I visited a maker of conveyor components that has its own production lines and tooling. It wants a decentralized gearmotor drive unit: motor, gears and inverter in one closed body that sits straight on the shaft of a conveyor drum. Its customers then need no control cabinets along the belt. Volume is 20,000 a year. The line must be able to test the electronics apart from the mechanics.

**Duty**
- 206 Nm at 36.5 rpm without a break, 330 Nm for starts, both ways round; 840 W of motor power.
- 2,500 N of radial load from the drum, in the plane of the torque arm.
- 15,000 hours at full torque.
- The conveyors are level, so nothing has to be held when the power is off.

**What it fits**
- The drum's shaft is 30 mm with an 8 mm key (DIN 6885). A disc and a DIN 472 ring hold the drive on it. Both are fitted from the far end and must stay within reach.
- The torque arm bolts on at the machine's side with four M8, 80 mm across and 66 mm high about the shaft.
- A shaft guard goes on the far side, with four M4 on a 50 mm square.
- The space is 160 mm wide, 270 mm along the shaft and 420 mm high. The drive always hangs the same way up.
- 18 kg at most, since one fitter lifts it.

**Electrical**
- Three-phase mains, 400 V nominal, 380 to 500 V on site, passed on from drive to drive. Cable entries are M25 and M16.
- M12 sockets for three sensors and two network ports.
- A two-channel safe stop.
- Failed electronics must be changed on site without undoing a terminal.

**Surroundings**
- Dusty halls up to 40 °C, hosed down: IP65.

---

**What 206 Nm asks of the motor**

At 36.5 rpm, 206 Nm is 787 W at the drum. A motor of 4 Nm at 2,000 rpm gives 838 W, and a ratio of 54.77 with 94% efficiency turns that into 4 × 54.77 × 0.94 = 206 Nm. The 330 Nm peak needs 6.4 Nm from the motor, and the inverter limits the current there.

Driving the drum without gears fails on length. The chosen motor makes 4 Nm from a 58 mm stack, so 206 Nm at that diameter would take about 3 m.

**The motor goes above the drum's shaft**

A motor in line with the drum would cover the end from which the fixing disc goes in. Beside the drum's shaft, at the same 105 mm between axes, the body would be about 233 mm wide against 160 allowed. So the motor lies parallel and above. Its underside is about 43 mm over the output's axis, which leaves the front end of the hollow shaft open to a tool.

**Three helical stages, folded**

Two stages would need about 7.4 : 1 each. With the last pinion's 15 teeth of module 1.75, that wheel would be 198 mm across. Three stages of 14/53, 16/56 and 15/62 teeth keep the largest wheel to 112 mm.

Their centre distances are 35.6, 48.5 and 68.0 mm, 152 mm in all. Set in a line they would use up the whole 420 mm of height. Folded to 105 mm, they leave 47 mm spare.

Both gears on pinion shaft 2 have the same hand and the same 592 mm lead. Their thrusts, about 560 N each (53 Nm × 2π / 0.592 m), therefore cancel. The shaft also screws into both meshes in one movement.

Pinions are hobbed on their shafts; wheels are pressed on and keyed. All are case-hardened 16MnCr5, with ground flanks.

**Bearings**

- **Pinion shaft 2** carries an estimated 2.5 kN at its front bearing, at 151 rpm. A 6202 ball bearing, rated about 7.8 kN, would last some 3,400 hours. An NJ202 roller bearing at 12.5 kN lasts (12.5 / 2.5)^(10/3) million turns, about 23,600 hours. Its 21.9 mm inner flange passes the output wheel by 1.2 mm during assembly. The 25 mm flange of an NJ203 would not pass, so that size is used only at the rear.
- **Output:** two 6009, 73 mm apart. The drum's load puts 2,500 × 91.5 / 73 = 3.1 kN on the rear one, and the teeth, with the tilt from their thrust, add up to 1.8 kN. At a rating of 21 kN that gives about 35,000 hours.
- **Pinion shaft 1:** a 6201 at the front and a 6302 at the rear. The 6201 is the weakest bearing. A 35 mm bearing would cut the wall to the rotor seal's mouth from about 2.9 to 1.4 mm.
- **Rotor:** a 6204 fixed at the gear end and a 6203 floating on a wave washer. The motor's pinion hangs 34 mm beyond the 6204.

**One casting for motor, gears and terminals**

A separate motor body would put another sealed joint between the rotor's bearing and a mesh with 35.6 mm centres. One housing holds both bores. At 20,000 a year it is die cast in A380 with walls of about 4.5 mm, in a die that opens along the shafts, with slides for the flanks and the connection box. Seats, joint faces and most threads are machined. The motor cover's eight tie bolts roll their own threads in cast holes.

The stator is shrunk in with 0.15 mm of interference, so its heat passes into the casting without a fan. At 90 °C aluminium has outgrown steel by 114 × 10e-6 × 70 = 0.08 mm, which leaves about 0.07 mm. An ear on the stator, between two ribs, stops it from turning.

The gear cover closes metal to metal on sealant, because a gasket would add its own thickness error to the bearings' end play. Two dowels place it.

**Oil below, water outside**

Oil stands at 146 mm above the underside. The first wheel dips 21 mm and throws oil upward, while the rotor's seal stays above the standing oil. The output's two FKM seals are below that level. Drain, level plug and breather sit under the plane of the torque arm.

The gaskets of the motor cover and the electronics cover are each squeezed by a fifth between faces that meet in metal.

**Electronics that lift off**

With a fixed inverter, site cables would have to be undone at each change. Here the terminal board stays in the housing's box, and mains and motor current pass through one floating connector. Two guide pins take hold about 8 mm before it does. They sit off centre, so a cover turned round cannot close. The M12 sockets belong to the cover, so their cables are unscrewed.

The terminal board can fail too, and with fixed terminals every site cable would have to be undone to change it. So the mains and control cables end in plugs. The two mains plugs lie flat and pull off toward the front. The control plug stands 26 mm high, which leaves 14 mm under the guard for its wires.

The power module is screwed against the cover's roof, which cools it. A moulded guard closes the cover from below and carries the filter and control boards, so the whole inverter can be tested alone.

500 V mains at +10% has a crest of 778 V, so the brake chopper starts at 820 V. Its 330 ohm resistor then takes 2.0 kW in pulses, more than the motor's 1.3 kW at peak torque. Connectors on that circuit are bought for 1,000 V.

After a very short mains break the link may ring to about 1,120 V. Capacitors for 900 V continuous could burst, so both are rated for 1,300 V. That takes about (1,300 / 900)² = 2.1 times the volume, so they hang side by side, 37 mm deep, in the room above the cover connector. The mains choke is rated for 600 V, since one for 520 V would fall 30 V short of 500 V mains at +10%.

Motor, sensor and encoder leads rise through one grommet in the box's floor and lie flat below the cable entries. Each mains cable has its own earth clamp.

**Bought parts**

Motor kit, bearings, seals, keys, screws, connectors and power parts are bought.

**Assembly: motor, gears, electronics**

1. From the front: the stator into the hot housing, the 6204 at 90 °C, the rotor led between centres, then the motor cover.
2. From the rear: shims, the front 6009 and the NJ202's outer ring, output shaft, pinion shafts 1 and 2 with the rest of their front bearings. The rear 6009 and the warmed 6302 follow, since wheel 2 cannot pass the 6302. Then the gear cover.
3. From above: resistor, terminal board, gasket and the tested electronics cover with four long bolts.

**Check against the brief**

- Torque, speed and power: 206 Nm at 36.5 rpm from 840 W by calculation, with no margin; the 94% is to be tested, and less would need a motor above 840 W.
- Peak of 330 Nm: to be tested. By estimate, the last stage's flanks reach about 1,250 MPa at rated torque with load factors, against about 1,275 allowed even for unground flanks. This is the tightest margin in the gears. At 330 Nm they reach about 1,250 × √(330 / 206) = 1,580 MPa, which only a limited number of starts allows: the buyer must name it, and flanks and tooth roots be worked out for it.
- Radial load: the bearings meet it, with about 35,000 hours at the rear 6009; the strength of the gear cover round that bearing is to be tested.
- 15,000 hours: to be tested. The estimate for the 6201 is about 17,700 hours when running one way only.
- Size: met with the side entries plugged, 139 × 238 × 373 mm over plugs and screw heads. Cable glands in the sides would pass the 160 mm of width, so cables must enter at the front. The 270 mm of length leaves 32 mm beyond the screw heads there; whether glands, M12 plugs and cable bends fit is to be worked out.
- Mass: met, 16 kg against 18, even if the 0.75 l of oil adds about 0.7 kg.
- Shaft, disc, torque arm and guard: the fits are met, with a 30 mm bore, 8 mm keyway, 31.4 mm ring groove, M8 at 80 × 66 mm and M4 at 50 × 50 mm. At 330 Nm the torque alone puts 330 / (4 × 0.052) = 1.6 kN on each M8, and the drum's load up to 0.6 kN more; the preload that keeps this joint from slipping isn't worked out yet.
- Mains loop, entries and sockets: met, with six M25, six M16 and five M12; the loop needs two M25, and the front has two.
- Mains of 380 to 500 V: the whole range is to be tested. The choke's 600 V covers the 500 × 1.1 = 550 V at the upper end.
- Electronics tested apart: met, since cover, guard and their three boards form one unit that is reached through its connector.
- Change of electronics: met for the inverter, with four bolts and no terminal, and for the terminal board, since the site cables come off with their plugs. Missed for the angle sensor's board: it sits behind the motor cover, and the model has no way to it from outside. Whether it may be changed in a workshop is a question for the buyer.
- Safe stop: two separate channels are provided; to be tested.
- IP65 and 40 °C: to be tested. The output's seals lack a dust lip and must get one. The heat balance has to be calculated first: the gears alone give off 838 − 787 = 51 W, motor and inverter more.
- 20,000 a year: the processes suit it; line capacity is not checked.

Weak spots I accept:

- There is no brake, so the drive suits level conveyors only.
- The oil level fixes the mounting position.

Still open, to be settled before release:
- The firmware is still to be written, and it must control the precharge relay.
- Insulation distances need checking against IEC 60664-1.
- The power parts and the plugs of the site cables are specified by rating, so their outlines must be confirmed.

One weak spot I do not accept until it is tested:

- The link's ringing to about 1,120 V, on 500 V mains at +10%, stays within the capacitors' 1,300 V, but the power module's limit of 1,200 V is only 7% above the estimate. Before release this needs testing from the lowest link voltage at which the precharge relay is still closed.

design.py (build123d, millimetres) builds the pieces and their assembly, and ends with product, the parts list, where each made piece names the folder of its shop programs. Its other words: bodies: what moves as one, the first standing still; joins: how the copies of a body hold; joints: a tree, each at 0 in the pose drawn; couples: gears, screws, belts and cables; cables: drawn only; order: each copy with the way it comes from, and how far; show: about six seconds of the product at work; stands: false if it is held, hung or bolted down; mounted: what a wall, door or bench holds; part_of: the larger machine; yearly: how many are made in a year; spec: the ratings, loads, sizes and flows of such a product; drives: what moves each axis; tools: tool points with their payload. Part 1 of 3:

FILE: design.py
import functools
from math import acos, atan, atan2, cos, degrees, hypot, pi, radians, sin, sqrt, tan

from build123d import *


# ---------------------------------------------------------------- axes and gearing
# The shafts lie along y; y = 0 is the face of the motor cover, z = 0 the underside of the gear case.
OUTPUT = (0, 72)
MOTOR = (0, 177)
STAGES = [(1, 14, 53, 20), (1.25, 16, 56, -21.8), (1.75, 15, 62, 8)]  # module, pinion, wheel, the pinion's helix
PINION_SHIFT, BACKLASH, PRESSURE_ANGLE = 0.35, 0.1, 20
SHAFT2_LEAN = 16  # degrees from the upright, seen from the output
MOTOR_TORQUE, MOTOR_RPM, EFFICIENCY, PEAK_TORQUE = 4, 2000, 0.94, 330


def pitch_radius(module, teeth, helix):
    return module * teeth / 2 / cos(radians(helix))


def third_corner(a, to_a, b, to_b):
    """The point at given distances from a and b, left of the way from a to b."""
    base = hypot(b[0] - a[0], b[1] - a[1])
    angle = atan2(b[1] - a[1], b[0] - a[0]) + acos((to_a**2 + base**2 - to_b**2) / (2 * to_a * base))
    return (a[0] + to_a * cos(angle), a[1] + to_a * sin(angle))


def around(centre, radius, angle):
    return (centre[0] + radius * cos(radians(angle)), centre[1] + radius * sin(radians(angle)))


def both_sides(places):
    return [(side * x, v) for x, v in places for side in (-1, 1)]


def mirrored(angles):
    return [a for angle in angles for a in (180 - angle, angle)]


CENTRES = [pitch_radius(m, z1 + z2, helix) for m, z1, z2, helix in STAGES]
RATIOS = [z2 / z1 for _, z1, z2, _ in STAGES]
RATIO = RATIOS[0] * RATIOS[1] * RATIOS[2]
SHAFT2 = around(OUTPUT, CENTRES[2], 90 + SHAFT2_LEAN)
SHAFT1 = third_corner(MOTOR, CENTRES[0], SHAFT2, CENTRES[1])

# Bearings: bore, outside, width, the inner ring's outside. Pinion shaft 2 runs on rollers; the 6302 takes 1.2 kN beside the second pinion
B6009, B6204, B6203, B6201, B6302, NJ203 = (45, 75, 16, 54), (20, 47, 14, 28.6), (17, 40, 12, 24.4), (12, 32, 10, 18.4), (15, 42, 13, 23.7), (17, 40, 12, 25)
# The front bearing of pinion shaft 2 comes apart. Its inner ring goes in on the shaft, and its flange passes the output wheel by 1.2
NJ202, ROLLER_TRACK, ROLLER_FLANGE, ROLLER_PLAY = (15, 35, 11, 21.9), 19.3, 2, 0.04
OUTPUT_SEAL, ROTOR_SEAL, SEAL_OVERSIZE = (45, 62, 7), (18, 30, 7), 0.3  # DIN 3760
SEAL_MARKS, SEAL_MARK = 18, (3.4, 0.7, 0.3)  # the moulded radial grooves in an output seal's face: length, width, depth
SHIM, N7 = 0.5, 0.015  # the shims lie under the front bearings. N7: under the nominal size, the housing's seats for pressed rings

# ---------------------------------------------------------------- housing
# The castings' inside corners are drawn without the tool's half-millimetre radius
WALL, STOCK, CORE_DRAFT = 4.5, 0.5, 0.7
GASKET, GASKET_GAP, GASKET_WIDTH = 1.5, 1.2, 2.5  # the motor cover's ring, stuck in a rebate round a land that is bolted metal to metal
SEAL_GROOVE, SEAL_INSET, SEAL_CORNER = (2.5, 2.4), 2.25, 3  # in the box's rim: width and depth, its middle from the outside
LID_SEAL, SEAL_NUB, SEAL_NUBS = (1.7, 3), (2.7, 2), 26  # the ring's width and height; nubs that wedge it in the groove: diameter and height
Y_FRONT, Y_BOX, Y_NECK, Y_PAD, Y_LEDGE, Y_NECK_END, Y_JOINT, Y_BOX_END = 10, 13, 14, 119, 124, 204, 210, 212
Y_WALL = (120.5, 125)  # between motor and oil
Z_BARREL, Z_KINK, Z_SHOULDER, Z_CASE_TOP, Z_CROWN = 116, 144, 221, 222.5, 244
Z_NECK, Z_BOX_PAD, Z_BOX_SLOPE, Z_BOX = 246, 252, 283, 289
SIDE, SIDE_TOP, FLANGE_STEP, FLANGE_STEP_TOP = 63.5, 61.5, 1.5, 1
NECK, BOX, BOX_CORNER, NECK_BLEND = 59, 65, 3, 4
BOX_PAD_END = (182, 189)  # where the flat for the side entries ends, below and above
BARREL_R, BARREL_DRAFT, BARREL_BLEND, BARREL_FLAT_R, CREASE_R, SHOULDER_R = 71.5, 0.6, 10, 14, 24, 10
CASE_BOTTOM_R, CASE_CORNER_R, SHOULDER_SLOPE = 250, 44, 30
STEP_LINE = [(190, 128), (171, 184)]  # y, z of the flange's swept step
LEDGE, LEDGE_Z, LEDGE_CORNER_R, LEDGE_R, NOSE_TAPER = 50, 16, 31, 4, 23
PAD, PAD_Z, PAD_CORNER_R, PAD_BOTTOM_R, PAD_DRAFT, PAD_BLEND = 42, 28, 22, 110, 4, 4
EAR, EAR_R = (44, 107), 8.5
GUARD_HOLES = [(OUTPUT[0] + x, OUTPUT[1] + z) for x in (-25, 25) for z in (-25, 25)]
MOTOR_BOLT_R, MOTOR_BOLT_ANGLES = 61.5, mirrored((-55.5, -26, 26.5, 48.5))
MOTOR_BOLTS = [around(MOTOR, MOTOR_BOLT_R, a) for a in MOTOR_BOLT_ANGLES]
MOTOR_PAD = (14.5, 1)  # under each tie bolt's head: diameter and height
# Each tie bolt is led by a groove to a cast hole with a funnel, and rolls its own thread there. The hole: mouth and depth, DIN 7500-2
Y_TIE_BOSSES, TIE_BOSS, TIE_GROOVE, TIE_HOLE, TIE_PILOT = 105, 13, 8.7, 6.6, (5.7, 16)
STATOR_LANDS = [(mirrored([0]), 19), ([-90], 24), (mirrored([57]), 14), (MOTOR_BOLT_ANGLES, TIE_BOSS)]  # angles and width
STATOR_SHRINK, STATOR_EAR = 0.15, (13.4, 2)  # u6: half of it is left at 90 C; the ear stands between two ribs
CASE_BOLTS = both_sides([(22, 5.5), (60.5, 54), (60.5, 108), (59.7, 168), (58.5, 204), (26, 218)])
DOWELS, DOWEL, DOWEL_LENGTH, DOWEL_HOLES = [(59.1, 186), (-48.9, 17)], 5, 16, (9, 7.2)  # their depths in housing and cover
DOWEL_SLOT = (5.5, 5.03)  # the cover takes the second dowel in a slot that points at the first: length and width
BOLT_BOSS_R, BOLT_HOLE, FACED = 4.2, 5.5, 12
Y_LID_BOLTS, LID_BOLT_X = (23, 201), 58
LID_BOLTS = both_sides([(LID_BOLT_X, y) for y in Y_LID_BOLTS])
# Two pins lead the electronics cover down 8 mm before its connector touches, and stop it 22 mm high if it is turned round
GUIDES, GUIDE_PIN, GUIDE_KNURL, GUIDE_PROUD, GUIDE_HOLE, GUIDE_LUG = both_sides([(56, 166)]), (4, 26), 0.12, 16, 4.3, 3.6
FRONT_ENTRIES = {25: both_sides([(19, 268.5)]), 16: both_sides([(48.5, 263)])}  # x, z; M25 x 1.5 and M16 x 1.5, EN 60423
SIDE_ENTRIES = {25: [(53, 268.5), (90, 268.5)], 16: [(120, 271), (143, 271)]}  # y, z
EARTHS, EARTH_BOSS, Y_EARTH = both_sides([(59.5, 282.5)]), 10, 3
STATOR_D, STATOR_BORE, AIR_GAP, Y_STACK, COIL_HEAD = 114, 68, 0.7, (42, 100), 12
Y_ROTOR_BOSS, Y_ROTOR_BEARING, Y_ROTOR_SEAL = 103, 107, 124
BORE_CLIP = (49.5, 1.85, 1.75)  # DIN 472, 47: groove's diameter and width, the ring's thickness
Y_OUTPUT_BEARING, Y_TUBES = 130, 139
BOSS_WALL, SHOULDER = 3.8, 2  # of the bearing seats
Z_WELL, Z_FLOOR, Z_TERMINAL_BOARD = 222, 231, 245
LEAD_WAY, LEAD_COLLAR, Z_LEAD_COLLAR = (36, 17, 31.5), 3, 238  # width, length and y of the opening in the box's floor
GROMMET_WALL, GROMMET_DEPTH, GROMMET_SQUEEZE = 2, 5, 0.2
TERMINAL_POSTS = both_sides([(44, y) for y in (50, 132, 185)])
RESISTOR_POSTS, Z_RESISTOR = both_sides([(30, 154)]), 226
EARTH_POST, Z_EARTH_POST, EARTH_SEAT = (-28, 25), 246, 9
PE_POSTS, Z_PE_POSTS, PE_SEAT = both_sides([(42, 32)]), 244, 14  # a clamp for the earth core of each mains cable

# Tapped holes: diameter, pitch, depth of the thread, depth of the drill
M2_5, M3, M3_SHORT, M4, M4_SHORT = (2.5, 0.45, 5.2, 6), (3, 0.5, 7.5, 9), (3, 0.5, 5.8, 6.7), (4, 0.7, 10, 11.5), (4, 0.7, 6, 7.5)
M5, M5_SHORT, M8 = (5, 0.8, 14, 16), (5, 0.8, 11, 12.3), (8, 1.25, 12, 14.5)
EARTH_THREAD = (5, 0.8, 9.7, 10.7)  # blind: 2.7 mm of wall stay between it and the sealed box
OIL_THREAD, PLUG_THREAD, SOCKET_THREAD = (10, 1, 19, 21), (10, 1, 11.5, 13), (14, 1, 16, 17.5)
ENTRY_THREADS = {25: (25, 1.5, 13, 16), 16: (16, 1.5, 13, 19)}
DRILL_POINT, LEAD_IN = 140, 0.5

# ---------------------------------------------------------------- covers
MOTOR_COVER_WALL, SPIGOT, SPIGOT_WALL, SPIGOT_PLAY = 4, 3.5, 2.5, 0.06
SPIGOT_LUGS, SPIGOT_LUG = (0, 70, 110, 180, 270), 7  # angles and width
RIM_LUGS = ((0, 180, 270), 18)  # those that stand close to the rim are tied to it
Y_ENCODER, Y_ENCODER_LEAD, Y_WAVE, Y_FREE_BEARING = 8, 12.5, 16.5, 18
ENCODER_POSTS, ENCODER_D, ENCODER_LEAD_D, Z_GROMMET = both_sides([(11, MOTOR[1])]), 31, 6, MOTOR[1] + 23.8
LABEL, LABEL_Z, FILM = (90, 44), 177, 0.2
# The gear cover is bolted metal to metal, so that its bearings' shoulders keep their distance from the housing's
Y_BOLT_SEATS, Y_GEAR_BACK, Y_GEAR_BULGE, Y_GEAR_PAD = 220.5, 223.5, 227.5, 229.5
GEAR_COVER_WALL, Y_COVER_BOSSES, Y_REAR_BEARINGS = 4, 203, 204.5
REAR_PAD, REAR_PAD_CORNER, EDGE_BREAK = (94, 84), 7, 0.2
ARM_HOLES = both_sides([(40, OUTPUT[1] - 33), (40, OUTPUT[1] + 33)])  # M8 for the torque arm
OIL_LEVEL = 146  # the first wheel dips 21 mm, and the lowest balls of its shaft's bearings stand in the oil
BREATHER, DRAIN, LEVEL_PLUG = (22, 189), (0, 19), (-49, OIL_LEVEL + (PLUG_THREAD[0] - PLUG_THREAD[1]) / 2)
# Their heads lie under the plane of the torque arm's pad: places, y of the seat, diameters of the seat and of the boss inside
PORTS, PORT_WALL = [([DRAIN, LEVEL_PLUG], 224.5, 15.5, 18), ([BREATHER], 220, 20, 25)], 8
Z_LID_BAR, Z_LID_BOSS, LID_DRAFT, LID_WALL = 364, 367, 1.3, 4
Y_LID_PANEL, LID_PANEL, Z_LID_PANEL, Y_LID_BAR = 17, 52, (292, 316), 36
ROOF_Z, ROOF_Y, ROOF_R, ROOF_LONG_R, ROOF_WALL = 372, 175, 280, 1150, 5.5
GROOVES, GROOVE, GROOVE_DEPTH = [72 + 13.5 * k for k in range(7)], 7, 2.5
SOCKETS, Y_SOCKET, SOCKET_BOSS, SOCKET_BLEND = [(21 * k, 342) for k in range(-2, 3)], 9, 17, 0.9
SENSOR_PORTS = 3  # A-coded; the two beside them are the network's, and D-coded
SOCKET_MOUTH = (14.5, 6.5)  # the plain bore ahead of the thread, in which a socket's collar seals
CAP_TURNS = (-10, 55, 90, 45, 90)
LAMPS, LAMP_D = both_sides([(10.5, 27), (31.5, 27)]), 3
STATUS_LABEL = (98, 14)
Z_MODULE_PAD, MODULE, Y_MODULE = 363, (48, 34, 12), 119
MODULE_SCREWS, Z_MODULE_POSTS = both_sides([(30, Y_MODULE)]), 360
POWER_POSTS = both_sides([(41, 58), (41, 188)])
GUARD_POSTS = both_sides([(52, y) for y in (48, 122, 182)])
LID_EARTH, Z_LID_EARTH = (-54, 76), 316

# ---------------------------------------------------------------- shafts and wheels but for the hollow shaft's end
K6, PRESS, HEAVY_PRESS = 0.01, 0.03, 0.05  # over the nominal size: the seats of bearings, of the small wheels, of rotor and output wheel
RELIEF, RELIEF_DEPTH, CENTRE_HOLE = 1.5, 0.3, 4
BORE, BORE_KEYWAY, BORE_RELIEF = 30, (8, 18.3), (38, 146, 152)  # 30 H7 with a DIN 6885 keyway from the machine's side
BORE_WAIST = (30.2, 152, 184)  # the output wheel's fit closes the bore by 0.03 here; a land of 25 lies before it, and one of 47 behind
BORE_GROOVE = (31.4, 119.7, 121)  # DIN 472, 30: for the disc that holds the drive on the drum's shaft
# Each shaft: where it starts, then up to which y it has which diameter. A stage's number stands for its pinion.
# The rotor's seal runs on a track of its own, which is thinner than the bearing's seat, so that bearing and circlip pass it freely.
ROTOR_SHAFT = (14.5, [(30, 17 + K6), (Y_STACK[0], 22), (Y_STACK[1], 25 + HEAVY_PRESS), (103, 30), (Y_ROTOR_BEARING, 26), (Y_ROTOR_SEAL, 20 + K6),
                      (Y_ROTOR_SEAL + ROTOR_SEAL[2], ROTOR_SEAL[0] + K6), (141, 12.8), (155, "1")])
PINION_SHAFT_1 = (Y_TUBES - B6201[2], [(140.5, 12 + K6), (156, 16 + PRESS), (184, 19), (201.5, "2"), (Y_REAR_BEARINGS, 19), (Y_REAR_BEARINGS + B6302[2], 15 + K6)])
PINION_SHAFT_2 = (Y_TUBES - NJ202[2], [(Y_TUBES, NJ202[0] + K6), (152, 22), (184, "3"), (202.7, 20 + PRESS), (Y_REAR_BEARINGS + NJ203[2], 17 + K6)])
HOLLOW_SHAFT = (117, [(Y_OUTPUT_BEARING + B6009[2], 45 + K6), (151, 54), (182.5, 48 + HEAVY_PRESS), (231.5, 45 + K6)])
# Each wheel: bore, hub's diameter, hub from y to y, teeth from y to y
WHEELS = [(16, 28, (140.2, 156), (142, 154)), (20, 32, (184, 203), (185, 200)), (48, 66, (151, 183), (153, 183))]
KEYS = [(5, 5, 12, 3, 148.3), (6, 6, 16, 3.5, 193.7), (14, 9, 25, 5.5, 168)]  # DIN 6885 A: width, height, length, depth in the shaft, middle y
KEY_PLAY = 0.3
SHAFT_CLIP = (19, 1.3, 1.2)  # DIN 471, 20: groove's diameter and width, the ring's thickness
MAGNET, MAGNET_POCKET = (6, 3), (6.1, 1)
SLEEVE = (45.1, 50)
SLOTS, POLES = 12, 10

# ---------------------------------------------------------------- boards and guard
BOARD, BOARD_HOLE = 1.6, 3.2
Z_POWER_BOARD = Z_MODULE_PAD - MODULE[2] - BOARD
GUARD_WALL, GUARD_HALF, Y_GUARD, GUARD_LIP, Z_LOW_BOARDS = 2, 57.7, (20.6, 204.9), 4, 302
CONTROL_POSTS = both_sides([(41, 54), (41, 104)])
FILTER_POSTS = both_sides([(41, 122), (41, 187)])
TERMINAL_BOARD, POWER_BOARD = (100, 42, 192), (92, 46, 202)  # width, from y, to y
CONTROL_BOARD, FILTER_BOARD = (92, 23.5, 109), (96, 111, 202)
Y_CONNECTOR, CONNECTOR, Z_MATE, MATE_DEPTH, MATE_FLOAT = 152, (76, 22), 272, 8, 0.8
SWITCH_AT, MEMORY_AT, MEMORY_SOCKET = (-24, 88), (22, 80), (16, 7, 8)
LINK_CAPACITORS, LINK_CAPACITOR = [(-12, 152), (24, 152)], (32, 22, 37)
CHOKE_AT, CHOKE = (-21, 126), (28, 26, 28)
# Plug connectors: poles in a row, pitch, depth, height
POWER_PITCH = 7.62
MOTOR_PLUG, RESISTOR_PLUG, SENSOR_PLUG, FEEDBACK_PLUG = (3, POWER_PITCH, 14, 8.5), (2, POWER_PITCH, 9, 13), (2, 2, 8, 5.5), (4, 2, 8, 5.5)
RIBBON_PLUG, INPUT_PLUG, NETWORK_PLUG, ENCODER_PLUG = (8, 2.54, 9, 10), (3, 2, 5, 8), (4, 2, 5, 8), (4, 1, 6, 3)
MAINS_TERMINAL, CONTROL_TERMINAL = (3, POWER_PITCH, 44, 20), (8, 5, 12, 26)  # each with its plug, which takes the site cable along
# The boards on the guard plug straight into the power board, by two stacking connectors; the height is that of the socket.
POWER_STACK, SIGNAL_STACK, STACK_DEPTH = (9, POWER_PITCH, 9, 14), (15, 2.54, 7, 11), 6
POWER_STACK_AT, SIGNAL_STACK_AT = (-6, 172), (-16, 61)
MOTOR_PLUG_AT, SENSOR_PLUG_AT, ENCODER_PLUG_AT, RESISTOR_PLUG_AT = (-6, 51), (14, 48), (25, 48), (-22, 182)
MAINS_TERMINALS_AT, CONTROL_TERMINAL_AT = both_sides([(17, 116)]), (16, 182)
FILTER_RIBBON_AT, CONTROL_RIBBON_AT = (29, 131), (24, 103)
PORT_PLUGS_AT = [(x * 0.75, 53) for x, _ in SOCKETS]
ENCODER_BOARD_PLUG_AT, BOX_TAB_AT, LID_TAB_AT, EARTH_TAB = (0, 10.5), (EARTH_POST[0], 51), (-41, 158), (5, 9, 8)
# The leads from the motor: diameter, and where each passes the box's floor
MOTOR_LEADS = [(2.2, (MOTOR_PLUG_AT[0] + k * POWER_PITCH, LEAD_WAY[2])) for k in (-1, 0, 1)]
SENSOR_LEADS, ENCODER_LEAD = [(1.3, (x, LEAD_WAY[2])) for x in (6, 8.5)], (2.6, (13, 29))
CLAMP, CLAMP_SHEET, CLAMP_BEND, CLAMP_LEG, CLAMP_HOLE = (12, 12), 1, 1, 5, 5.3  # earth clamp: length, clear width


# ================================================================ planes and common features
def across(y):
    """The plane square to the shafts at y. Its x and y are the product's x and z, and it faces the front."""
    return Plane.XZ.offset(-y)


def level(z):
    return Plane.XY.offset(z)


def facing(at, way):
    """A place whose z points out of a face."""
    return Plane(at, x_dir=(0, 1, 0) if way[0] else (1, 0, 0), z_dir=way).location


def on_front(places, y):
    return [facing((x, y, z), (0, -1, 0)) for x, z in places]


def on_rear(places, y):
    return [facing((x, y, z), (0, 1, 0)) for x, z in places]


def on_top(places, z):
    return [facing((x, y, z), (0, 0, 1)) for x, y in places]


def on_underside(places, z):
    return [facing((x, y, z), (0, 0, -1)) for x, y in places]


def on_side(places, side):
    return [facing((side * BOX, y, z), (side, 0, 0)) for y, z in places]


def drafted(sketch, plane, length, draft=0):
    """The sketch drawn along the plane's normal, or against it, narrowing by the draft."""
    face = sketch.face()
    face, way = face if face.normal_at().Z > 0 else -face, (0, 0, abs(length))
    prism = Solid.extrude_taper(face, way, draft) if draft else Solid.extrude(face, way)
    return plane * (prism if length > 0 else prism.mirror(Plane.XY))


def polygon(points):
    with BuildSketch() as sketch:
        with BuildLine():
            Polyline(*points, close=True)
        make_face()
    return sketch.sketch


def slab(half, start, end, corner, x=0):
    """A rounded rectangle about x, from start to end."""
    with BuildSketch() as sketch:
        with Locations((x, (start + end) / 2)):
            RectangleRounded(2 * half, end - start, corner)
    return sketch.sketch


def turned(points):
    """The profile (radius, z), revolved about z."""
    with BuildPart() as body:
        revolve(Plane.XZ * polygon(points), Axis.Z)
    return body.part


def pin(d, length, draft=2):
    """A cone from z = 0 down, d across at its root: a core pin, or a boss seen from its foot."""
    return turned([(0, 0), (d / 2, 0), (d / 2 - length * tan(radians(draft)), -length), (0, -length)])


def post(d, length, draft=2):
    """A boss whose top, d across, lies at z = 0."""
    return pin(d, length, -draft)


def tapped(thread):
    d, pitch, depth, drilled = thread
    core = (d - pitch) / 2
    return turned([(0, 1), (d / 2, 1), (d / 2, -depth), (core, -depth), (core, -drilled), (0, -drilled - core / tan(radians(DRILL_POINT / 2)))])


def seat(d, depth, lead=LEAD_IN):
    """A bore from z = 0 down, with its lead-in."""
    return turned([(0, 1), (d / 2 + lead, 1), (d / 2 + lead, 0), (d / 2, -lead), (d / 2, -depth), (0, -depth)])


def reamed(d, depth):
    """A blind dowel hole; its pilot goes 1.5 deeper."""
    pilot = d / 2 - 0.1
    return turned([(0, 1), (d / 2, 1), (d / 2, -depth), (pilot, -depth), (pilot, -depth - 1.5), (0, -depth - 1.5 - pilot / tan(radians(DRILL_POINT / 2)))])


def at_each(places, feature):
    return [place * feature for place in places]


def kinks(sketch):
    """The corners of an outline at which it does not run on smoothly."""
    found = []
    for vertex in sketch.vertices():
        point = Vector(vertex)
        ways = [e.tangent_at(end) for e in sketch.edges() for end in (0, 1) if (e.position_at(end) - point).length < 1e-4]
        if abs(ways[0].dot(ways[1])) < 0.995:
            found.append(vertex)
    return found


def blended(sketch, radius):
    face = sketch.face()
    return face.fillet_2d(radius, kinks(face))


def rounded_end(solid, axis, end, radius):
    """Rounds the rim of the first (0) or last (-1) face along the axis."""
    return solid.fillet(radius, solid.faces().sort_by(axis)[end].edges())


# ================================================================ outlines
def u_outline(half, bottom, top, corner, bottom_r=CASE_BOTTOM_R):
    """Straight flanks over an arched bottom with round corners."""
    centre = (0, bottom + bottom_r)
    lean = degrees(acos((half - corner) / (bottom_r - corner)))
    knee, flank = around(centre, bottom_r, -lean), (half, around(centre, bottom_r - corner, -lean)[1])
    with BuildSketch() as sketch:
        with BuildLine():
            ThreePointArc((-knee[0], knee[1]), (0, bottom), knee)
            RadiusArc(knee, flank, -corner)
            Polyline(flank, (half, top), (-half, top), (-half, flank[1]))
            RadiusArc((-half, flank[1]), (-knee[0], knee[1]), -corner)
        make_face()
    return sketch.sketch


def case_outline(grow, grow_top, top=Z_CASE_TOP):
    """The gear case seen along the shafts: grown by so much below and at the shoulder."""
    half, half_top, slope = SIDE + grow, SIDE_TOP + grow_top, tan(radians(SHOULDER_SLOPE))
    shoulder = Z_SHOULDER - grow_top * slope
    upper = [(half, Z_KINK), (half_top, shoulder), (half_top - (top - shoulder) / slope, top)] if top > shoulder else [(half, Z_KINK), (half_top, top)]
    with BuildSketch() as sketch:
        add(u_outline(half, FLANGE_STEP - grow, Z_KINK, CASE_CORNER_R - FLANGE_STEP + grow, CASE_BOTTOM_R - FLANGE_STEP + grow))
        add(polygon(upper + [(-x, z) for x, z in upper[::-1]]))
    return sketch.sketch


def flange_outline():
    return case_outline(FLANGE_STEP, FLANGE_STEP_TOP)


def barrel_outline(inset=0):
    """The barrel's round underside with its flat, carried on upward."""
    radius = BARREL_R - inset
    with BuildSketch() as sketch:
        with Locations(MOTOR):
            Circle(radius)
            Rectangle(2 * radius, radius, align=(Align.CENTER, Align.MIN))
        with Locations((0, Z_BARREL + inset)):
            Rectangle(3 * radius, radius, align=(Align.CENTER, Align.MAX), mode=Mode.SUBTRACT)
        fillet(sketch.vertices().group_by(Axis.Y)[0], BARREL_FLAT_R)
    return sketch.sketch


def motor_cover_outline():
    with BuildSketch() as sketch:
        with BuildLine():
            Polyline((-SIDE_TOP, Z_SHOULDER), (-SIDE, Z_KINK), (-SIDE, 0), (SIDE, 0), (SIDE, Z_KINK), (SIDE_TOP, Z_SHOULDER))
            ThreePointArc((SIDE_TOP, Z_SHOULDER), (0, Z_CROWN), (-SIDE_TOP, Z_SHOULDER))
        make_face()
        add(barrel_outline(), mode=Mode.INTERSECT)
        fillet(sketch.vertices().filter_by(lambda v: abs(v.Y - Z_KINK) < 3), CREASE_R)
    return blended(sketch.sketch, SHOULDER_R)


def motor_land():
    with BuildSketch() as sketch:
        add(motor_cover_outline())
        offset(amount=-GASKET_WIDTH)
    return sketch.sketch


def seal_line(grow=0):
    """The middle of the groove in the box's rim, or a line so far outside it."""
    inset = SEAL_INSET - grow
    return slab(BOX - inset, Y_BOX + inset, Y_BOX_END - inset, SEAL_CORNER + grow)


def seal_band(width):
    with BuildSketch() as band:
        add(seal_line(width / 2))
        add(seal_line(-width / 2), mode=Mode.SUBTRACT)
    return band.sketch


def lead_way(grow=0):
    width, length, y = LEAD_WAY
    return slab(width / 2 + grow, y - length / 2 - grow, y + length / 2 + grow, 5 + grow)


def side_lug(place, radius):
    """A round-nosed lug that reaches in from the nearer side wall."""
    x, y = place
    return slab(8, y - radius, y + radius, radius - 0.1, x + (8 - radius) * (1 if x > 0 else -1))


def pad_outline():
    """The raised flat round the output, with its two ears."""
    with BuildSketch() as sketch:
        add(u_outline(PAD, PAD_Z, Z_BARREL + 14, PAD_CORNER_R, PAD_BOTTOM_R))
        with Locations(both_sides([EAR])):
            Circle(EAR_R)
        fillet(sketch.vertices().filter_by(lambda v: abs(abs(v.X) - PAD) < 0.01 and OUTPUT[1] < v.Y < Z_BARREL), 7)
    return sketch.sketch


def spokes(angles, width, start, end, corner=1):
    """Bars that point away from the motor's axis."""
    return [Pos(*MOTOR) * Rot(0, 0, a) * slab((end - start) / 2, -width / 2, width / 2, corner, (start + end) / 2) for a in angles]


def motor_opening():
    """The barrel's inside: the stator's seat on its lands, cored out between them for the tie bolts."""
    with BuildSketch() as pockets:
        add(motor_cover_outline())
        offset(amount=0.5 - WALL)
        add(slab(BOX, Z_FLOOR - 4, Z_CROWN, 1), mode=Mode.SUBTRACT)
        for angles, width in STATOR_LANDS:
            add(spokes(angles, width, STATOR_BORE / 2, BARREL_R + 5), mode=Mode.SUBTRACT)
        add(spokes(MOTOR_BOLT_ANGLES, TIE_GROOVE, STATOR_BORE / 2, MOTOR_BOLT_R + TIE_GROOVE / 2, TIE_GROOVE / 2 - 0.5))
        with Locations(MOTOR):
            Circle(STATOR_D / 2 - 0.3)
    return pockets.sketch


def gear_opening():
    """The gear case's inside at its joint, with the bosses of bolts and dowels."""
    with BuildSketch() as sketch:
        add(case_outline(FLANGE_STEP - WALL - 1, FLANGE_STEP_TOP - WALL - 1, Z_WELL - WALL))
        with Locations(CASE_BOLTS + DOWELS):
            Circle(BOLT_BOSS_R, mode=Mode.SUBTRACT)
    return sketch.sketch


def corner_blocks(radius):
    """What the four long screws take out of the corners of box and cover."""
    return [slab(2 * radius, y - radius * (1 if y > Y_PAD else 3), y + radius * (3 if y > Y_PAD else 1), radius, x + radius * (1 if x > 0 else -1)) for x, y in LID_BOLTS]


def boss_cluster(bosses, blend=1.5, web=4):
    """Bearing bosses in a row, each tied to the next by a web unless they meet."""
    with BuildSketch() as sketch:
        for centre, bearing in bosses:
            with Locations(centre):
                Circle(bearing[1] / 2 + BOSS_WALL)
        for (a, first), (b, second) in zip(bosses, bosses[1:]):
            if hypot(b[0] - a[0], b[1] - a[1]) > (first[1] + second[1]) / 2 + 2 * BOSS_WALL:
                SlotCenterPoint(((a[0] + b[0]) / 2, (a[1] + b[1]) / 2), b, web)
    return blended(sketch.sketch, blend)


def raised(sketch, plane, height, draft):
    """A boss whose top is the sketch; it widens toward its foot, which lies height along the plane's normal."""
    with BuildSketch() as foot:
        add(sketch)
        offset(amount=abs(height) * tan(radians(draft)), kind=Kind.INTERSECTION)
    return drafted(foot.sketch, plane.offset(height), -height, draft)


def cored_seat(d, depth, deeper):
    """A bearing seat as cast: stock on wall and shoulder, and a narrower pocket under it."""
    r, slope = d / 2 - 0.3, tan(radians(2))
    low = d / 2 - SHOULDER
    return turned([(0, 0), (r, 0), (r - depth * slope, STOCK - depth), (low, STOCK - depth), (low - deeper * slope, -depth - deeper), (0, -depth - deeper)])


def lugged_seat(d, depth, deeper):
    """The same, with three lugs for a shoulder."""
    with BuildPart() as core:
        add(pin(d - 0.6, depth + deeper, 1.3))
        with PolarLocations(d / 2, 3):
            add(raised(slab(3, -2.5, 2.5, 1), level(STOCK - depth), -deeper - 1, 1.5), mode=Mode.SUBTRACT)
    return core.part


# ================================================================ housing
@functools.cache
def housing_skin():
    """The outside of the housing, as cast."""
    front, rear, top = Y_FRONT - STOCK, Y_JOINT + STOCK, Z_BOX + STOCK
    spread = (rear - Y_LEDGE) * tan(radians(NOSE_TAPER))
    with BuildPart() as lower:
        # The gear case tapers forward to the output, and blends into the barrel.
        nose = u_outline(LEDGE + spread, LEDGE_Z - spread, Z_SHOULDER + spread, LEDGE_CORNER_R + spread, CASE_BOTTOM_R + spread)
        add(rounded_end(drafted(nose, across(rear), rear - Y_LEDGE, NOSE_TAPER), Axis.Y, 0, LEDGE_R))
        add(drafted(barrel_outline((Y_FRONT - Y_NECK_END) * tan(radians(BARREL_DRAFT))), across(Y_NECK_END), Y_NECK_END - front, BARREL_DRAFT))
        throat = lower.edges().filter_by(lambda e: abs(e.center().Y - Y_LEDGE) < 0.01 and abs(e.center().X) < 1 and abs(e.center().Z - Z_BARREL) < 3)
        fillet(throat, BARREL_BLEND)
        add(drafted(u_outline(SIDE, FLANGE_STEP, Z_CASE_TOP + 3, CASE_CORNER_R - FLANGE_STEP, CASE_BOTTOM_R - FLANGE_STEP), across(0), -rear), mode=Mode.INTERSECT)
        on_flank = lambda p: abs(abs(p.X) - SIDE) < 0.05 or p.Z < PAD_Z + 20 and p.Y > Y_LEDGE + 20
        fillet(lower.edges().filter_by(lambda e: on_flank(e.center()) and Y_BOX < e.center().Y < Y_LEDGE + 36 and e.center().Z < MOTOR[1]), CREASE_R)
        add(drafted(case_outline(0, 0, Z_CASE_TOP + 3), across(0), -rear), mode=Mode.INTERSECT)
    with BuildPart() as flange:
        (y0, z0), (y1, z1) = STEP_LINE
        add(drafted(case_outline(FLANGE_STEP, FLANGE_STEP_TOP, Z_CASE_TOP + 3), across(y1), y1 - rear))
        with BuildSketch(Plane.YZ):
            with BuildLine():
                FilletPolyline((y0, -10), (y0, z0), (y1 + 1, z1), (y1 + 1, Z_CROWN), radius=50)
                Polyline((y1 + 1, Z_CROWN), (rear + 1, Z_CROWN), (rear + 1, -10), (y0, -10))
            make_face()
        extrude(amount=BOX + 1, both=True, mode=Mode.INTERSECT)
    with BuildPart() as entries:
        # The flats of the side entries stand proud of the box's sloping flanks.
        flat = [(NECK - 2, Z_NECK - 2), (BOX, Z_BOX_PAD), (BOX, top)]
        add(drafted(polygon(flat + [(-x, z) for x, z in flat[::-1]]), across(Y_BOX), Y_BOX - BOX_PAD_END[1] - 8))
        fillet(entries.edges().filter_by(lambda e: abs(e.center().Y - Y_BOX) < 0.01 and abs(e.center().X) > BOX - 0.1), BOX_CORNER)
        lean = degrees(atan2(BOX_PAD_END[1] - BOX_PAD_END[0], Z_BOX_SLOPE - Z_BOX_PAD))
        for side in (-1, 1):
            split(bisect_by=Plane((side * BOX, BOX_PAD_END[0], Z_BOX_PAD), z_dir=(side, 1, -tan(radians(lean)))), keep=Keep.BOTTOM)
    with BuildPart() as blend:
        # The output's pad runs out into the ledge round it.
        foot = PAD_BLEND + 0.6
        add(raised(u_outline(PAD, PAD_Z, EAR[1], PAD_CORNER_R, PAD_BOTTOM_R), across(Y_PAD), Y_PAD - Y_LEDGE - 1, PAD_DRAFT))
        add(drafted(u_outline(PAD + foot, PAD_Z - foot, EAR[1] + 1, PAD_CORNER_R + foot, PAD_BOTTOM_R + foot), across(Y_LEDGE), -2))
        root = blend.edges().filter_by(lambda e: abs(e.center().Y - Y_LEDGE) < 0.01 and e.center().Z < EAR[1] - 1 and e.center().Z > PAD_Z - 1 and abs(e.center().X) < PAD + 1)
        fillet(root.filter_by(lambda e: e.distance_to((0, Y_LEDGE, OUTPUT[1])) < OUTPUT[1] - PAD_Z + 2), PAD_BLEND)
    with BuildSketch() as shoulders:
        # So does the neck into the shoulders.
        rise = Z_SHOULDER + (SIDE_TOP - NECK) * tan(radians(SHOULDER_SLOPE))
        side = [(SIDE_TOP, Z_SHOULDER - 2), (SIDE_TOP, Z_SHOULDER), (NECK, rise), (NECK, rise + NECK_BLEND)]
        add(polygon(side + [(-x, z) for x, z in side[::-1]]))
        fillet(shoulders.vertices().filter_by(lambda v: abs(v.Y - rise) < 0.01), NECK_BLEND)
    with BuildPart() as skin:
        add(lower.part)
        add(flange.part)
        split(bisect_by=Plane((0, Y_JOINT, Z_CASE_TOP), z_dir=(0, tan(radians(BARREL_DRAFT)), 1)), keep=Keep.BOTTOM)
        add(raised(motor_cover_outline(), across(front), front - Y_NECK - 1, 2) & drafted(slab(NECK - 1, Z_SHOULDER, Z_NECK + 5, 1), across(0), -Y_LID_PANEL))
        # The neck's front stands back from the box's.
        step = Z_NECK - (Y_NECK - Y_BOX)
        add(drafted(slab(NECK, Y_NECK, Y_NECK_END, BOX_CORNER), level(Z_SHOULDER - 2), step - Z_SHOULDER + 2))
        loft([level(step) * slab(NECK, Y_NECK, Y_NECK_END, BOX_CORNER), level(Z_NECK) * slab(NECK, Y_BOX, Y_NECK_END, BOX_CORNER)], ruled=True)
        add(drafted(shoulders.sketch, across(Y_NECK + BOX_CORNER), Y_NECK + 2 * BOX_CORNER - Y_NECK_END))
        loft([level(Z_NECK) * slab(NECK, Y_BOX, Y_NECK_END, BOX_CORNER), level(Z_BOX_SLOPE) * slab(BOX, Y_BOX, Y_BOX_END, BOX_CORNER)], ruled=True)
        add(drafted(slab(BOX, Y_BOX, Y_BOX_END, BOX_CORNER), level(Z_BOX_SLOPE), top - Z_BOX_SLOPE))
        add(entries.part)
        add(raised(pad_outline(), across(Y_PAD), -22, PAD_DRAFT))
        add(blend.part)
        for x, z in EARTHS:
            add(raised(slab(EARTH_BOSS / 2, z - EARTH_BOSS / 2, z + EARTH_BOSS / 2, 1.5, x), across(Y_EARTH - STOCK), Y_EARTH - STOCK - Y_BOX - BOX_CORNER, 2))
        for d in (25, 16):
            places = on_front(FRONT_ENTRIES[d], Y_BOX) + on_side(SIDE_ENTRIES[d], -1) + on_side(SIDE_ENTRIES[d], 1)
            add(at_each(places, pin(d - 2.2, 3.5, 5)), mode=Mode.SUBTRACT)
        add(at_each(on_front(EARTHS, Y_EARTH - STOCK), pin(3.9, 10, 3)) + at_each(on_front(GUARD_HOLES, Y_PAD), pin(3, 7, 3)) + at_each(on_front([EAR], Y_PAD), pin(8.4, 6, 3)), mode=Mode.SUBTRACT)
    return skin.part


@functools.cache
def motor_room():
    """The core of the barrel, with the bosses of the tie bolts and of the rotor's fixed bearing."""
    front, deep = Y_FRONT - STOCK, Y_WALL[0] - Y_TIE_BOSSES
    with BuildPart() as room:
        add(drafted(motor_opening(), across(front), front - Y_WALL[0], CORE_DRAFT))
        for boss in spokes(MOTOR_BOLT_ANGLES, TIE_GROOVE + 1, STATOR_D / 2 - 0.5, BARREL_R + 5):
            add(raised(boss, across(Y_TIE_BOSSES), -deep - 1, 1), mode=Mode.SUBTRACT)
        add(at_each(on_front(MOTOR_BOLTS, Y_TIE_BOSSES), pin(*TIE_PILOT, 0.6)))
        add(at_each(on_front(MOTOR_BOLTS, Y_TIE_BOSSES), pin(TIE_PILOT[0] + LEAD_IN, 1, 20)))
        add(at_each(on_front([MOTOR], Y_ROTOR_BOSS), post(B6204[1] + 2 * BOSS_WALL + 1, 20, 1.5)), mode=Mode.SUBTRACT)
        add(at_each(on_front([MOTOR], Y_ROTOR_BOSS), cored_seat(B6204[1], Y_ROTOR_BEARING + B6204[2] - Y_ROTOR_BOSS, 2)))
    return room.part


@functools.cache
def gear_room():
    """The core of the gear case, with the tubes of the three front bearings."""
    rear, floor, seal_end, bearing_end = Y_JOINT + STOCK, Y_LEDGE + 3.5, Y_ROTOR_SEAL + ROTOR_SEAL[2], Y_OUTPUT_BEARING + B6009[2]
    grow = (rear - Y_LEDGE) * tan(radians(NOSE_TAPER)) - WALL / cos(radians(NOSE_TAPER))
    with BuildPart() as room:
        add(drafted(u_outline(LEDGE + grow, LEDGE_Z - grow, Z_SHOULDER + grow, LEDGE_CORNER_R + grow, CASE_BOTTOM_R + grow), across(rear), rear - floor, NOSE_TAPER))
        add(drafted(barrel_outline(WALL - 3), across(rear), rear - Y_WALL[1], 1))
        add(drafted(slab(PAD - WALL, OUTPUT[1] + 20, Z_KINK, 4), across(floor + 1), floor + 1 - Y_WALL[1], 15))
        add(drafted(gear_opening(), across(rear), rear - Y_WALL[0], CORE_DRAFT), mode=Mode.INTERSECT)
        add(raised(boss_cluster([(SHAFT1, B6201), (SHAFT2, NJ202), (OUTPUT, B6009)]), across(Y_TUBES), Y_TUBES - Y_WALL[0], 1.5), mode=Mode.SUBTRACT)
        add(at_each(on_rear([OUTPUT], bearing_end), post(B6009[1] + 2 * BOSS_WALL - 0.8, bearing_end - Y_TUBES, 2)), mode=Mode.SUBTRACT)
        for centre, bearing in ((SHAFT1, B6201), (SHAFT2, NJ202)):
            depth = bearing[2] + SHIM
            add(at_each(on_rear([centre], Y_TUBES), lugged_seat(bearing[1], depth, Y_TUBES - depth - Y_WALL[1])))
        add(at_each(on_rear([MOTOR], seal_end), post(ROTOR_SEAL[1] + 2 * BOSS_WALL, 8, 45)), mode=Mode.SUBTRACT)
        add(at_each(on_rear([MOTOR], Y_TUBES + 1), pin(ROTOR_SEAL[1] + 3.6, Y_TUBES + 1 - seal_end, 1.3)))
        add(at_each(on_rear([MOTOR], seal_end), pin(ROTOR_SEAL[1] - 0.6, ROTOR_SEAL[2] - 0.5, 4)))
        # The bosses of the pad's four holes are the output bearing's shoulder.
        add(at_each(on_rear([OUTPUT], bearing_end), pin(B6009[1] - 0.6, bearing_end - Y_PAD - OUTPUT_SEAL[2], 1.3)))
        add(at_each(on_rear(GUARD_HOLES, Y_OUTPUT_BEARING - SHIM + STOCK), post(7, 6, 5)), mode=Mode.SUBTRACT)
        add(at_each(on_rear([OUTPUT], Y_OUTPUT_BEARING), pin(OUTPUT_SEAL[1] - 0.6, Y_OUTPUT_BEARING - Y_PAD, 3)))
        add(at_each(on_rear(both_sides([(PAD - 4, Z_BARREL + 3)]), floor), pin(8, 5.5, 8)))
    return room.part

@functools.cache
def box_room():
    """The core of the connection box, with its posts and the way for the motor's leads."""
    top, slope, first = Z_BOX + STOCK, tan(radians(CORE_DRAFT)), Y_LID_BOLTS[0]
    low = WALL + (Z_NECK - Z_WELL) * slope
    with BuildPart() as room:
        rows = [(top, BOX - 5.6, Y_BOX_END - 5), (Z_NECK, NECK - WALL, Y_NECK_END - WALL), (Z_WELL, NECK - low, Y_NECK_END - low)]
        loft([level(z) * slab(half, Y_BOX + WALL + (top - z) * slope, end, 3) for z, half, end in rows], ruled=True)
        add(rounded_end(drafted(slab(BOX - 5, first, BOX_PAD_END[0] - 1, 5), level(top), Z_BOX_PAD - 1 - top, 1), Axis.Z, 0, 3))
        with BuildPart(mode=Mode.SUBTRACT):
            add(drafted(slab(BOX, 0, Y_WALL[1] + 2, 1), level(Z_WELL - 1), Z_FLOOR - Z_WELL + 1))
            add(at_each(on_front([MOTOR], 0), pin(STATOR_D + 2 * WALL - 1, Y_WALL[1] + 2, 0)))
            split(bisect_by=Plane((0, Y_WALL[1], Z_WELL), z_dir=(0, 1, 0.03)), keep=Keep.BOTTOM)
        for boss in corner_blocks(BOLT_BOSS_R) + [side_lug(place, GUIDE_LUG) for place in GUIDES]:
            add(raised(boss, level(top), Z_WELL - top - 1, CORE_DRAFT), mode=Mode.SUBTRACT)
        # Two flutes lighten each front corner, inside the gasket's groove.
        for side in (-1, 1):
            for start, end in ((Y_BOX + WALL - 0.4, first - BOLT_BOSS_R + 0.5), (first + BOLT_BOSS_R - 0.5, first + BOLT_BOSS_R + 4)):
                add(drafted(slab(5, start, end, 1, side * (BOX - WALL - 4.8)), level(top), Z_BOX_PAD + 1 - top, 0.55))
        add(at_each(on_top(LID_BOLTS, top), pin(4, M5[3] - 1, 1.5)) + at_each(on_top(GUIDES, top), pin(GUIDE_PIN[0] - 0.6, GUIDE_PIN[1] - GUIDE_PROUD, 2)))
        add(at_each(on_top(TERMINAL_POSTS, Z_TERMINAL_BOARD), post(6.5, 25, 1.5)), mode=Mode.SUBTRACT)
        add(at_each(on_top(RESISTOR_POSTS, Z_RESISTOR), post(7.5, 5, 5)), mode=Mode.SUBTRACT)
        add(at_each(on_top([EARTH_POST], Z_EARTH_POST + STOCK), post(7.6, Z_EARTH_POST - Z_WELL, 1.5)), mode=Mode.SUBTRACT)
        for x, y in PE_POSTS:
            add(raised(slab(EARTH_BOSS / 2, y - EARTH_BOSS / 2, y + EARTH_BOSS / 2, 1.5, x), level(Z_PE_POSTS + STOCK), Z_WELL - Z_PE_POSTS, 1.5), mode=Mode.SUBTRACT)
        add(at_each(on_top(PE_POSTS, Z_PE_POSTS + STOCK), pin(3, 8, 3)))
        width, length, y = LEAD_WAY
        add(raised(slab(width / 2 + LEAD_COLLAR, Y_BOX - 8, y + length / 2 + LEAD_COLLAR, 5 + LEAD_COLLAR), level(Z_LEAD_COLLAR), Z_FLOOR - Z_LEAD_COLLAR - 2, 4), mode=Mode.SUBTRACT)
        add(drafted(lead_way(), level(Z_LEAD_COLLAR), Z_WELL - Z_LEAD_COLLAR, 2))
    return room.part


@functools.cache
def housing_casting():
    with BuildPart() as casting:
        add(housing_skin())
        for room in (motor_room(), gear_room(), box_room()):
            add(room, mode=Mode.SUBTRACT)
    return casting.part


def make_housing():
    with BuildPart() as housing:
        add(housing_casting())
        # Joint faces
        add(drafted(slab(BOX + 1, Z_BARREL - 2, Z_CROWN + 2, 1), across(Y_FRONT), 2), mode=Mode.SUBTRACT)
        add(drafted(slab(BOX + 1, -2, Z_CASE_TOP + 2, 1), across(Y_JOINT), -2), mode=Mode.SUBTRACT)
        add(drafted(slab(BOX + 1, 0, Y_BOX_END + 2, 1), level(Z_BOX), 2), mode=Mode.SUBTRACT)
        add(drafted(seal_band(SEAL_GROOVE[0]), level(Z_BOX), -SEAL_GROOVE[1]), mode=Mode.SUBTRACT)
        # Bare seats for the earth wires
        add(drafted(slab(BOX + 1, Z_BOX_PAD, Z_BOX, 1), across(Y_EARTH), 1), mode=Mode.SUBTRACT)
        add(at_each(on_top([EARTH_POST], Z_EARTH_POST + 1), pin(EARTH_SEAT, 1, 0)) + at_each(on_top(PE_POSTS, Z_PE_POSTS + 1), pin(PE_SEAT, 1, 0)), mode=Mode.SUBTRACT)
        # Seats of the stator, the bearings and the seals
        groove, groove_width, _ = BORE_CLIP
        seats = at_each(on_front([MOTOR], Y_FRONT), seat(STATOR_D, Y_STACK[1] - Y_FRONT))
        seats += at_each(on_front([MOTOR], Y_ROTOR_BOSS), seat(B6204[1] - N7, Y_ROTOR_BEARING + B6204[2] - Y_ROTOR_BOSS))
        seats += at_each(on_front([MOTOR], Y_ROTOR_BEARING - groove_width), pin(groove, groove_width, 0))
        seats += at_each(on_rear([MOTOR], Y_ROTOR_SEAL + ROTOR_SEAL[2]), seat(ROTOR_SEAL[1], ROTOR_SEAL[2] + 1))
        seats += at_each(on_rear([SHAFT1], Y_TUBES), seat(B6201[1], B6201[2] + SHIM)) + at_each(on_rear([SHAFT2], Y_TUBES), seat(NJ202[1] - N7, NJ202[2] + SHIM))
        seats += at_each(on_rear([OUTPUT], Y_OUTPUT_BEARING + B6009[2]), seat(B6009[1] - N7, B6009[2] + SHIM))
        seats += at_each(on_front([OUTPUT], Y_PAD), seat(OUTPUT_SEAL[1], Y_OUTPUT_BEARING - Y_PAD, 0.3))
        for cut in seats:
            add(cut, mode=Mode.SUBTRACT)
        # Tapped and reamed holes
        holes = at_each(on_rear(DOWELS, Y_JOINT), reamed(DOWEL, DOWEL_HOLES[0])) + at_each(on_top(GUIDES, Z_BOX), reamed(GUIDE_PIN[0], GUIDE_PIN[1] - GUIDE_PROUD))
        holes += at_each(on_top(LID_BOLTS, Z_BOX), tapped(M5)) + at_each(on_rear(CASE_BOLTS, Y_JOINT), tapped(M5_SHORT)) + at_each(on_front(EARTHS, Y_EARTH), tapped(EARTH_THREAD))
        holes += at_each(on_front(GUARD_HOLES, Y_PAD), tapped(M4_SHORT)) + at_each(on_front([EAR], Y_PAD), tapped(OIL_THREAD))
        holes += at_each(on_top(TERMINAL_POSTS, Z_TERMINAL_BOARD), tapped(M3)) + at_each(on_top(RESISTOR_POSTS, Z_RESISTOR), tapped(M3_SHORT))
        holes += at_each(on_top([EARTH_POST], Z_EARTH_POST) + on_top(PE_POSTS, Z_PE_POSTS), tapped(M4))
        for d, thread in ENTRY_THREADS.items():
            holes += at_each(on_front(FRONT_ENTRIES[d], Y_BOX) + on_side(SIDE_ENTRIES[d], -1) + on_side(SIDE_ENTRIES[d], 1), tapped(thread))
        add(holes, mode=Mode.SUBTRACT)
    return housing.part


# ================================================================ motor cover
@functools.cache
def motor_cover_skin():
    with BuildPart() as skin:
        add(rounded_end(drafted(motor_cover_outline(), across(Y_FRONT + STOCK), Y_FRONT + STOCK, 2), Axis.Y, 0, 1))
        # A pad under each screw; the outer ones end at the cover's edge.
        with BuildSketch() as face:
            add(motor_cover_outline())
            offset(amount=-0.6)
        within = drafted(face.sketch, across(1), MOTOR_PAD[1] + 2, 5)
        add([pad & within for pad in at_each(on_front(MOTOR_BOLTS, -MOTOR_PAD[1]), post(MOTOR_PAD[0], MOTOR_PAD[1] + 1, 25))])
    return skin.part


@functools.cache
def motor_cover_casting():
    """Its inside carries the spigot's lugs, the boss of the floating bearing and the encoder's posts."""
    rim, end, inner, top = Y_FRONT + STOCK, Y_FREE_BEARING + B6203[2], STATOR_D / 2 - SPIGOT_WALL, Y_FRONT + SPIGOT
    with BuildSketch() as pocket:
        add(motor_cover_outline())
        offset(amount=-WALL)
    with BuildPart() as cover:
        add(motor_cover_skin())
        add(rounded_end(drafted(pocket.sketch, across(rim), rim - MOTOR_COVER_WALL, 4), Axis.Y, 0, 1), mode=Mode.SUBTRACT)
        for boss in spokes(MOTOR_BOLT_ANGLES, TIE_BOSS, inner + 1, BARREL_R + 5, 3) + spokes(*RIM_LUGS, inner + 1, BARREL_R + 5, 3):
            add(raised(boss, across(rim), rim - MOTOR_COVER_WALL + 1, 4) & motor_cover_skin())
        for lug in spokes(SPIGOT_LUGS, SPIGOT_LUG, inner, STATOR_D / 2 + 0.4):
            add(raised(lug, across(top), top - MOTOR_COVER_WALL + 1, 3))
        for rib in spokes(SPIGOT_LUGS, 2.5, B6203[1] / 2, BARREL_R):
            add(raised(rib, across(rim - 1), rim - MOTOR_COVER_WALL, 6) & motor_cover_skin())
        add(at_each(on_rear([MOTOR], end), post(B6203[1] + 2 * BOSS_WALL - 1, end - 1, 1.5)))
        add(at_each(on_rear([MOTOR], end), cored_seat(B6203[1], end - Y_WAVE, Y_WAVE - MOTOR_COVER_WALL)), mode=Mode.SUBTRACT)
        add(at_each(on_rear(ENCODER_POSTS, Y_ENCODER), post(5.5, Y_ENCODER - 3, 5)))
        add(at_each(on_rear(MOTOR_BOLTS, rim), pin(6, rim - 2, 3.5)), mode=Mode.SUBTRACT)
    return cover.part


def make_motor_cover():
    end, spigot, top = Y_FREE_BEARING + B6203[2], (STATOR_D - SPIGOT_PLAY) / 2, Y_FRONT + SPIGOT
    with BuildPart() as cover:
        add(motor_cover_casting())
        face = [(spigot, Y_FRONT), (2 * spigot, Y_FRONT), (2 * spigot, top + 1), (spigot - LEAD_IN - 1, top + 1), (spigot, top - LEAD_IN)]
        add(at_each(on_rear([MOTOR], 0), turned(face)), mode=Mode.SUBTRACT)
        with BuildPart(mode=Mode.SUBTRACT):
            add(drafted(slab(BOX + 1, Z_BARREL - 2, Z_CROWN + 2, 1), across(Y_FRONT), GASKET_GAP))
            add(drafted(motor_land(), across(Y_FRONT), GASKET_GAP), mode=Mode.SUBTRACT)
        add(at_each(on_rear([MOTOR], end), seat(B6203[1], end - Y_WAVE)), mode=Mode.SUBTRACT)
        add(at_each(on_rear(ENCODER_POSTS, Y_ENCODER), tapped(M2_5)), mode=Mode.SUBTRACT)
        add(at_each(on_rear(MOTOR_BOLTS, Y_FRONT), pin(TIE_HOLE, Y_FRONT + MOTOR_PAD[1] + 1, 0)), mode=Mode.SUBTRACT)
        add(at_each(on_top([(MOTOR[0], Y_ENCODER_LEAD)], MOTOR[1] + 30), pin(ENCODER_LEAD_D, 16, 0)), mode=Mode.SUBTRACT)
    return cover.part


# ================================================================ gear cover
GEAR_COVER_SEATS = [(SHAFT1, B6302, Y_REAR_BEARINGS), (SHAFT2, NJ203, Y_REAR_BEARINGS), (OUTPUT, B6009, Y_COVER_BOSSES)]


def bulge_outline(inset):
    return u_outline(SIDE - inset, FLANGE_STEP + inset, Z_CASE_TOP - 2 - inset, CASE_CORNER_R - inset, CASE_BOTTOM_R - inset)


def rear_pad(grow=0):
    width, height = REAR_PAD
    return slab(width / 2 + grow, OUTPUT[1] - height / 2 - grow, OUTPUT[1] + height / 2 + grow, REAR_PAD_CORNER + grow)


def dowel_slot():
    (x0, z0), (x1, z1) = DOWELS
    with BuildSketch() as sketch:
        with Locations(DOWELS[1]):
            SlotOverall(*DOWEL_SLOT, rotation=degrees(atan2(z0 - z1, x0 - x1)))
    return sketch.sketch


@functools.cache
def gear_cover_skin():
    """The back with its bulge and the pad for the torque arm."""
    rim = Y_JOINT - STOCK
    with BuildPart() as skin:
        add(rounded_end(drafted(blended(flange_outline(), 4), across(rim), rim - Y_GEAR_BACK, 2), Axis.Y, -1, 1))
        add(drafted(blended(bulge_outline(13.5), 14), across(Y_GEAR_BACK), Y_GEAR_BACK - Y_GEAR_BULGE, 40))
        add(raised(rear_pad(), across(Y_GEAR_PAD + STOCK), Y_GEAR_PAD + STOCK - Y_GEAR_BACK + 1, 15))
        for places, y, d, _ in PORTS:
            add(at_each(on_rear(places, y), post(d, 2, 10)))
            add(at_each(on_front(places, y), post(d, Y_GEAR_PAD - y + 1, 8)), mode=Mode.SUBTRACT)
        add(at_each(on_front(CASE_BOLTS, Y_BOLT_SEATS), post(10.5, 8, 12)), mode=Mode.SUBTRACT)
        add(at_each(on_rear(ARM_HOLES, Y_GEAR_PAD + STOCK), pin(6.5, M8[3] + STOCK, 2.5)), mode=Mode.SUBTRACT)
    return skin.part


@functools.cache
def gear_cover_casting():
    """Its inside carries the three rear bearings."""
    rim, step, floor = Y_JOINT - STOCK, Y_GEAR_BACK - GEAR_COVER_WALL, Y_GEAR_BULGE - GEAR_COVER_WALL
    with BuildPart() as cover:
        add(gear_cover_skin())
        add(drafted(gear_opening(), across(rim), rim - step, 4), mode=Mode.SUBTRACT)
        add([pad & gear_cover_skin() for pad in at_each(on_front(CASE_BOLTS, step - 2.5), post(13, 3, 20))])
        add(drafted(blended(bulge_outline(15.5), 12), across(step), step - floor, 40), mode=Mode.SUBTRACT)
        add(drafted(boss_cluster([(centre, bearing) for centre, bearing, _ in GEAR_COVER_SEATS]), across(Y_COVER_BOSSES), Y_COVER_BOSSES - floor - 0.5, -1.3))
        add([boss & gear_cover_skin() for boss in at_each(on_front(ARM_HOLES, rim + 1.5), post(13, floor - rim - 1, 2))])
        for places, y, _, d in PORTS:
            add([boss & gear_cover_skin() for boss in at_each(on_front(places, y - PORT_WALL), post(d, floor - y + PORT_WALL + 0.5, 8))])
            add(at_each(on_front(places, y - PORT_WALL), pin(8.4, PORT_WALL - 2, 3)), mode=Mode.SUBTRACT)
        for centre, bearing, y in GEAR_COVER_SEATS[:2]:
            depth = y + bearing[2] - Y_COVER_BOSSES
            add(at_each(on_front([centre], Y_COVER_BOSSES), lugged_seat(bearing[1], depth, floor - Y_COVER_BOSSES - depth)), mode=Mode.SUBTRACT)
        depth = B6009[2]
        add(at_each(on_front([OUTPUT], Y_COVER_BOSSES), Rot(0, 0, 45) * lugged_seat(B6009[1], depth, floor - Y_COVER_BOSSES - depth)), mode=Mode.SUBTRACT)
        add(at_each(on_front([OUTPUT], floor), pin(OUTPUT_SEAL[1] - 0.6, OUTPUT_SEAL[2], 3)), mode=Mode.SUBTRACT)
        add(at_each(on_front(CASE_BOLTS, rim), pin(5, Y_BOLT_SEATS - rim - 2, 3.5)) + at_each(on_front(DOWELS, rim), pin(4.4, 8, 3.5)), mode=Mode.SUBTRACT)
    return cover.part


def make_gear_cover():
    with BuildPart() as cover:
        add(gear_cover_casting())
        with BuildPart(mode=Mode.SUBTRACT):
            add(drafted(slab(BOX + 1, -2, Z_CASE_TOP + 2, 1), across(Y_JOINT), 1))
            add(drafted(gear_opening(), across(Y_JOINT + 1), 3, 20), mode=Mode.SUBTRACT)
        add(drafted(slab(BOX, 0, Z_KINK, 1), across(Y_GEAR_PAD), -1), mode=Mode.SUBTRACT)
        # The edge of the faced pad is broken.
        with BuildPart(mode=Mode.SUBTRACT):
            add(drafted(rear_pad(LEAD_IN), across(Y_GEAR_PAD), 1))
            add(raised(rear_pad(-EDGE_BREAK), across(Y_GEAR_PAD), 1, 45), mode=Mode.SUBTRACT)
        for centre, bearing, y in GEAR_COVER_SEATS:
            add(at_each(on_front([centre], Y_COVER_BOSSES), seat(bearing[1], y + bearing[2] - Y_COVER_BOSSES)), mode=Mode.SUBTRACT)
        add(at_each(on_rear([OUTPUT], Y_GEAR_PAD), seat(OUTPUT_SEAL[1], OUTPUT_SEAL[2] + 1)), mode=Mode.SUBTRACT)
        add(at_each(on_front(DOWELS, Y_JOINT), reamed(DOWEL, DOWEL_HOLES[1])), mode=Mode.SUBTRACT)
        add(drafted(dowel_slot(), across(Y_JOINT), -DOWEL_HOLES[1]), mode=Mode.SUBTRACT)
        add(at_each(on_front(CASE_BOLTS, Y_JOINT), pin(BOLT_HOLE, Y_GEAR_BACK - Y_JOINT + 1, 0)), mode=Mode.SUBTRACT)
        add(at_each(on_rear(ARM_HOLES, Y_GEAR_PAD), tapped(M8)), mode=Mode.SUBTRACT)
        add(at_each(on_rear(ARM_HOLES, Y_GEAR_PAD), pin(M8[0] + 2 * LEAD_IN, 1, 45)), mode=Mode.SUBTRACT)
        for places, y, *_ in PORTS:
            add(at_each(on_rear(places, y), tapped(PLUG_THREAD)), mode=Mode.SUBTRACT)
    return cover.part
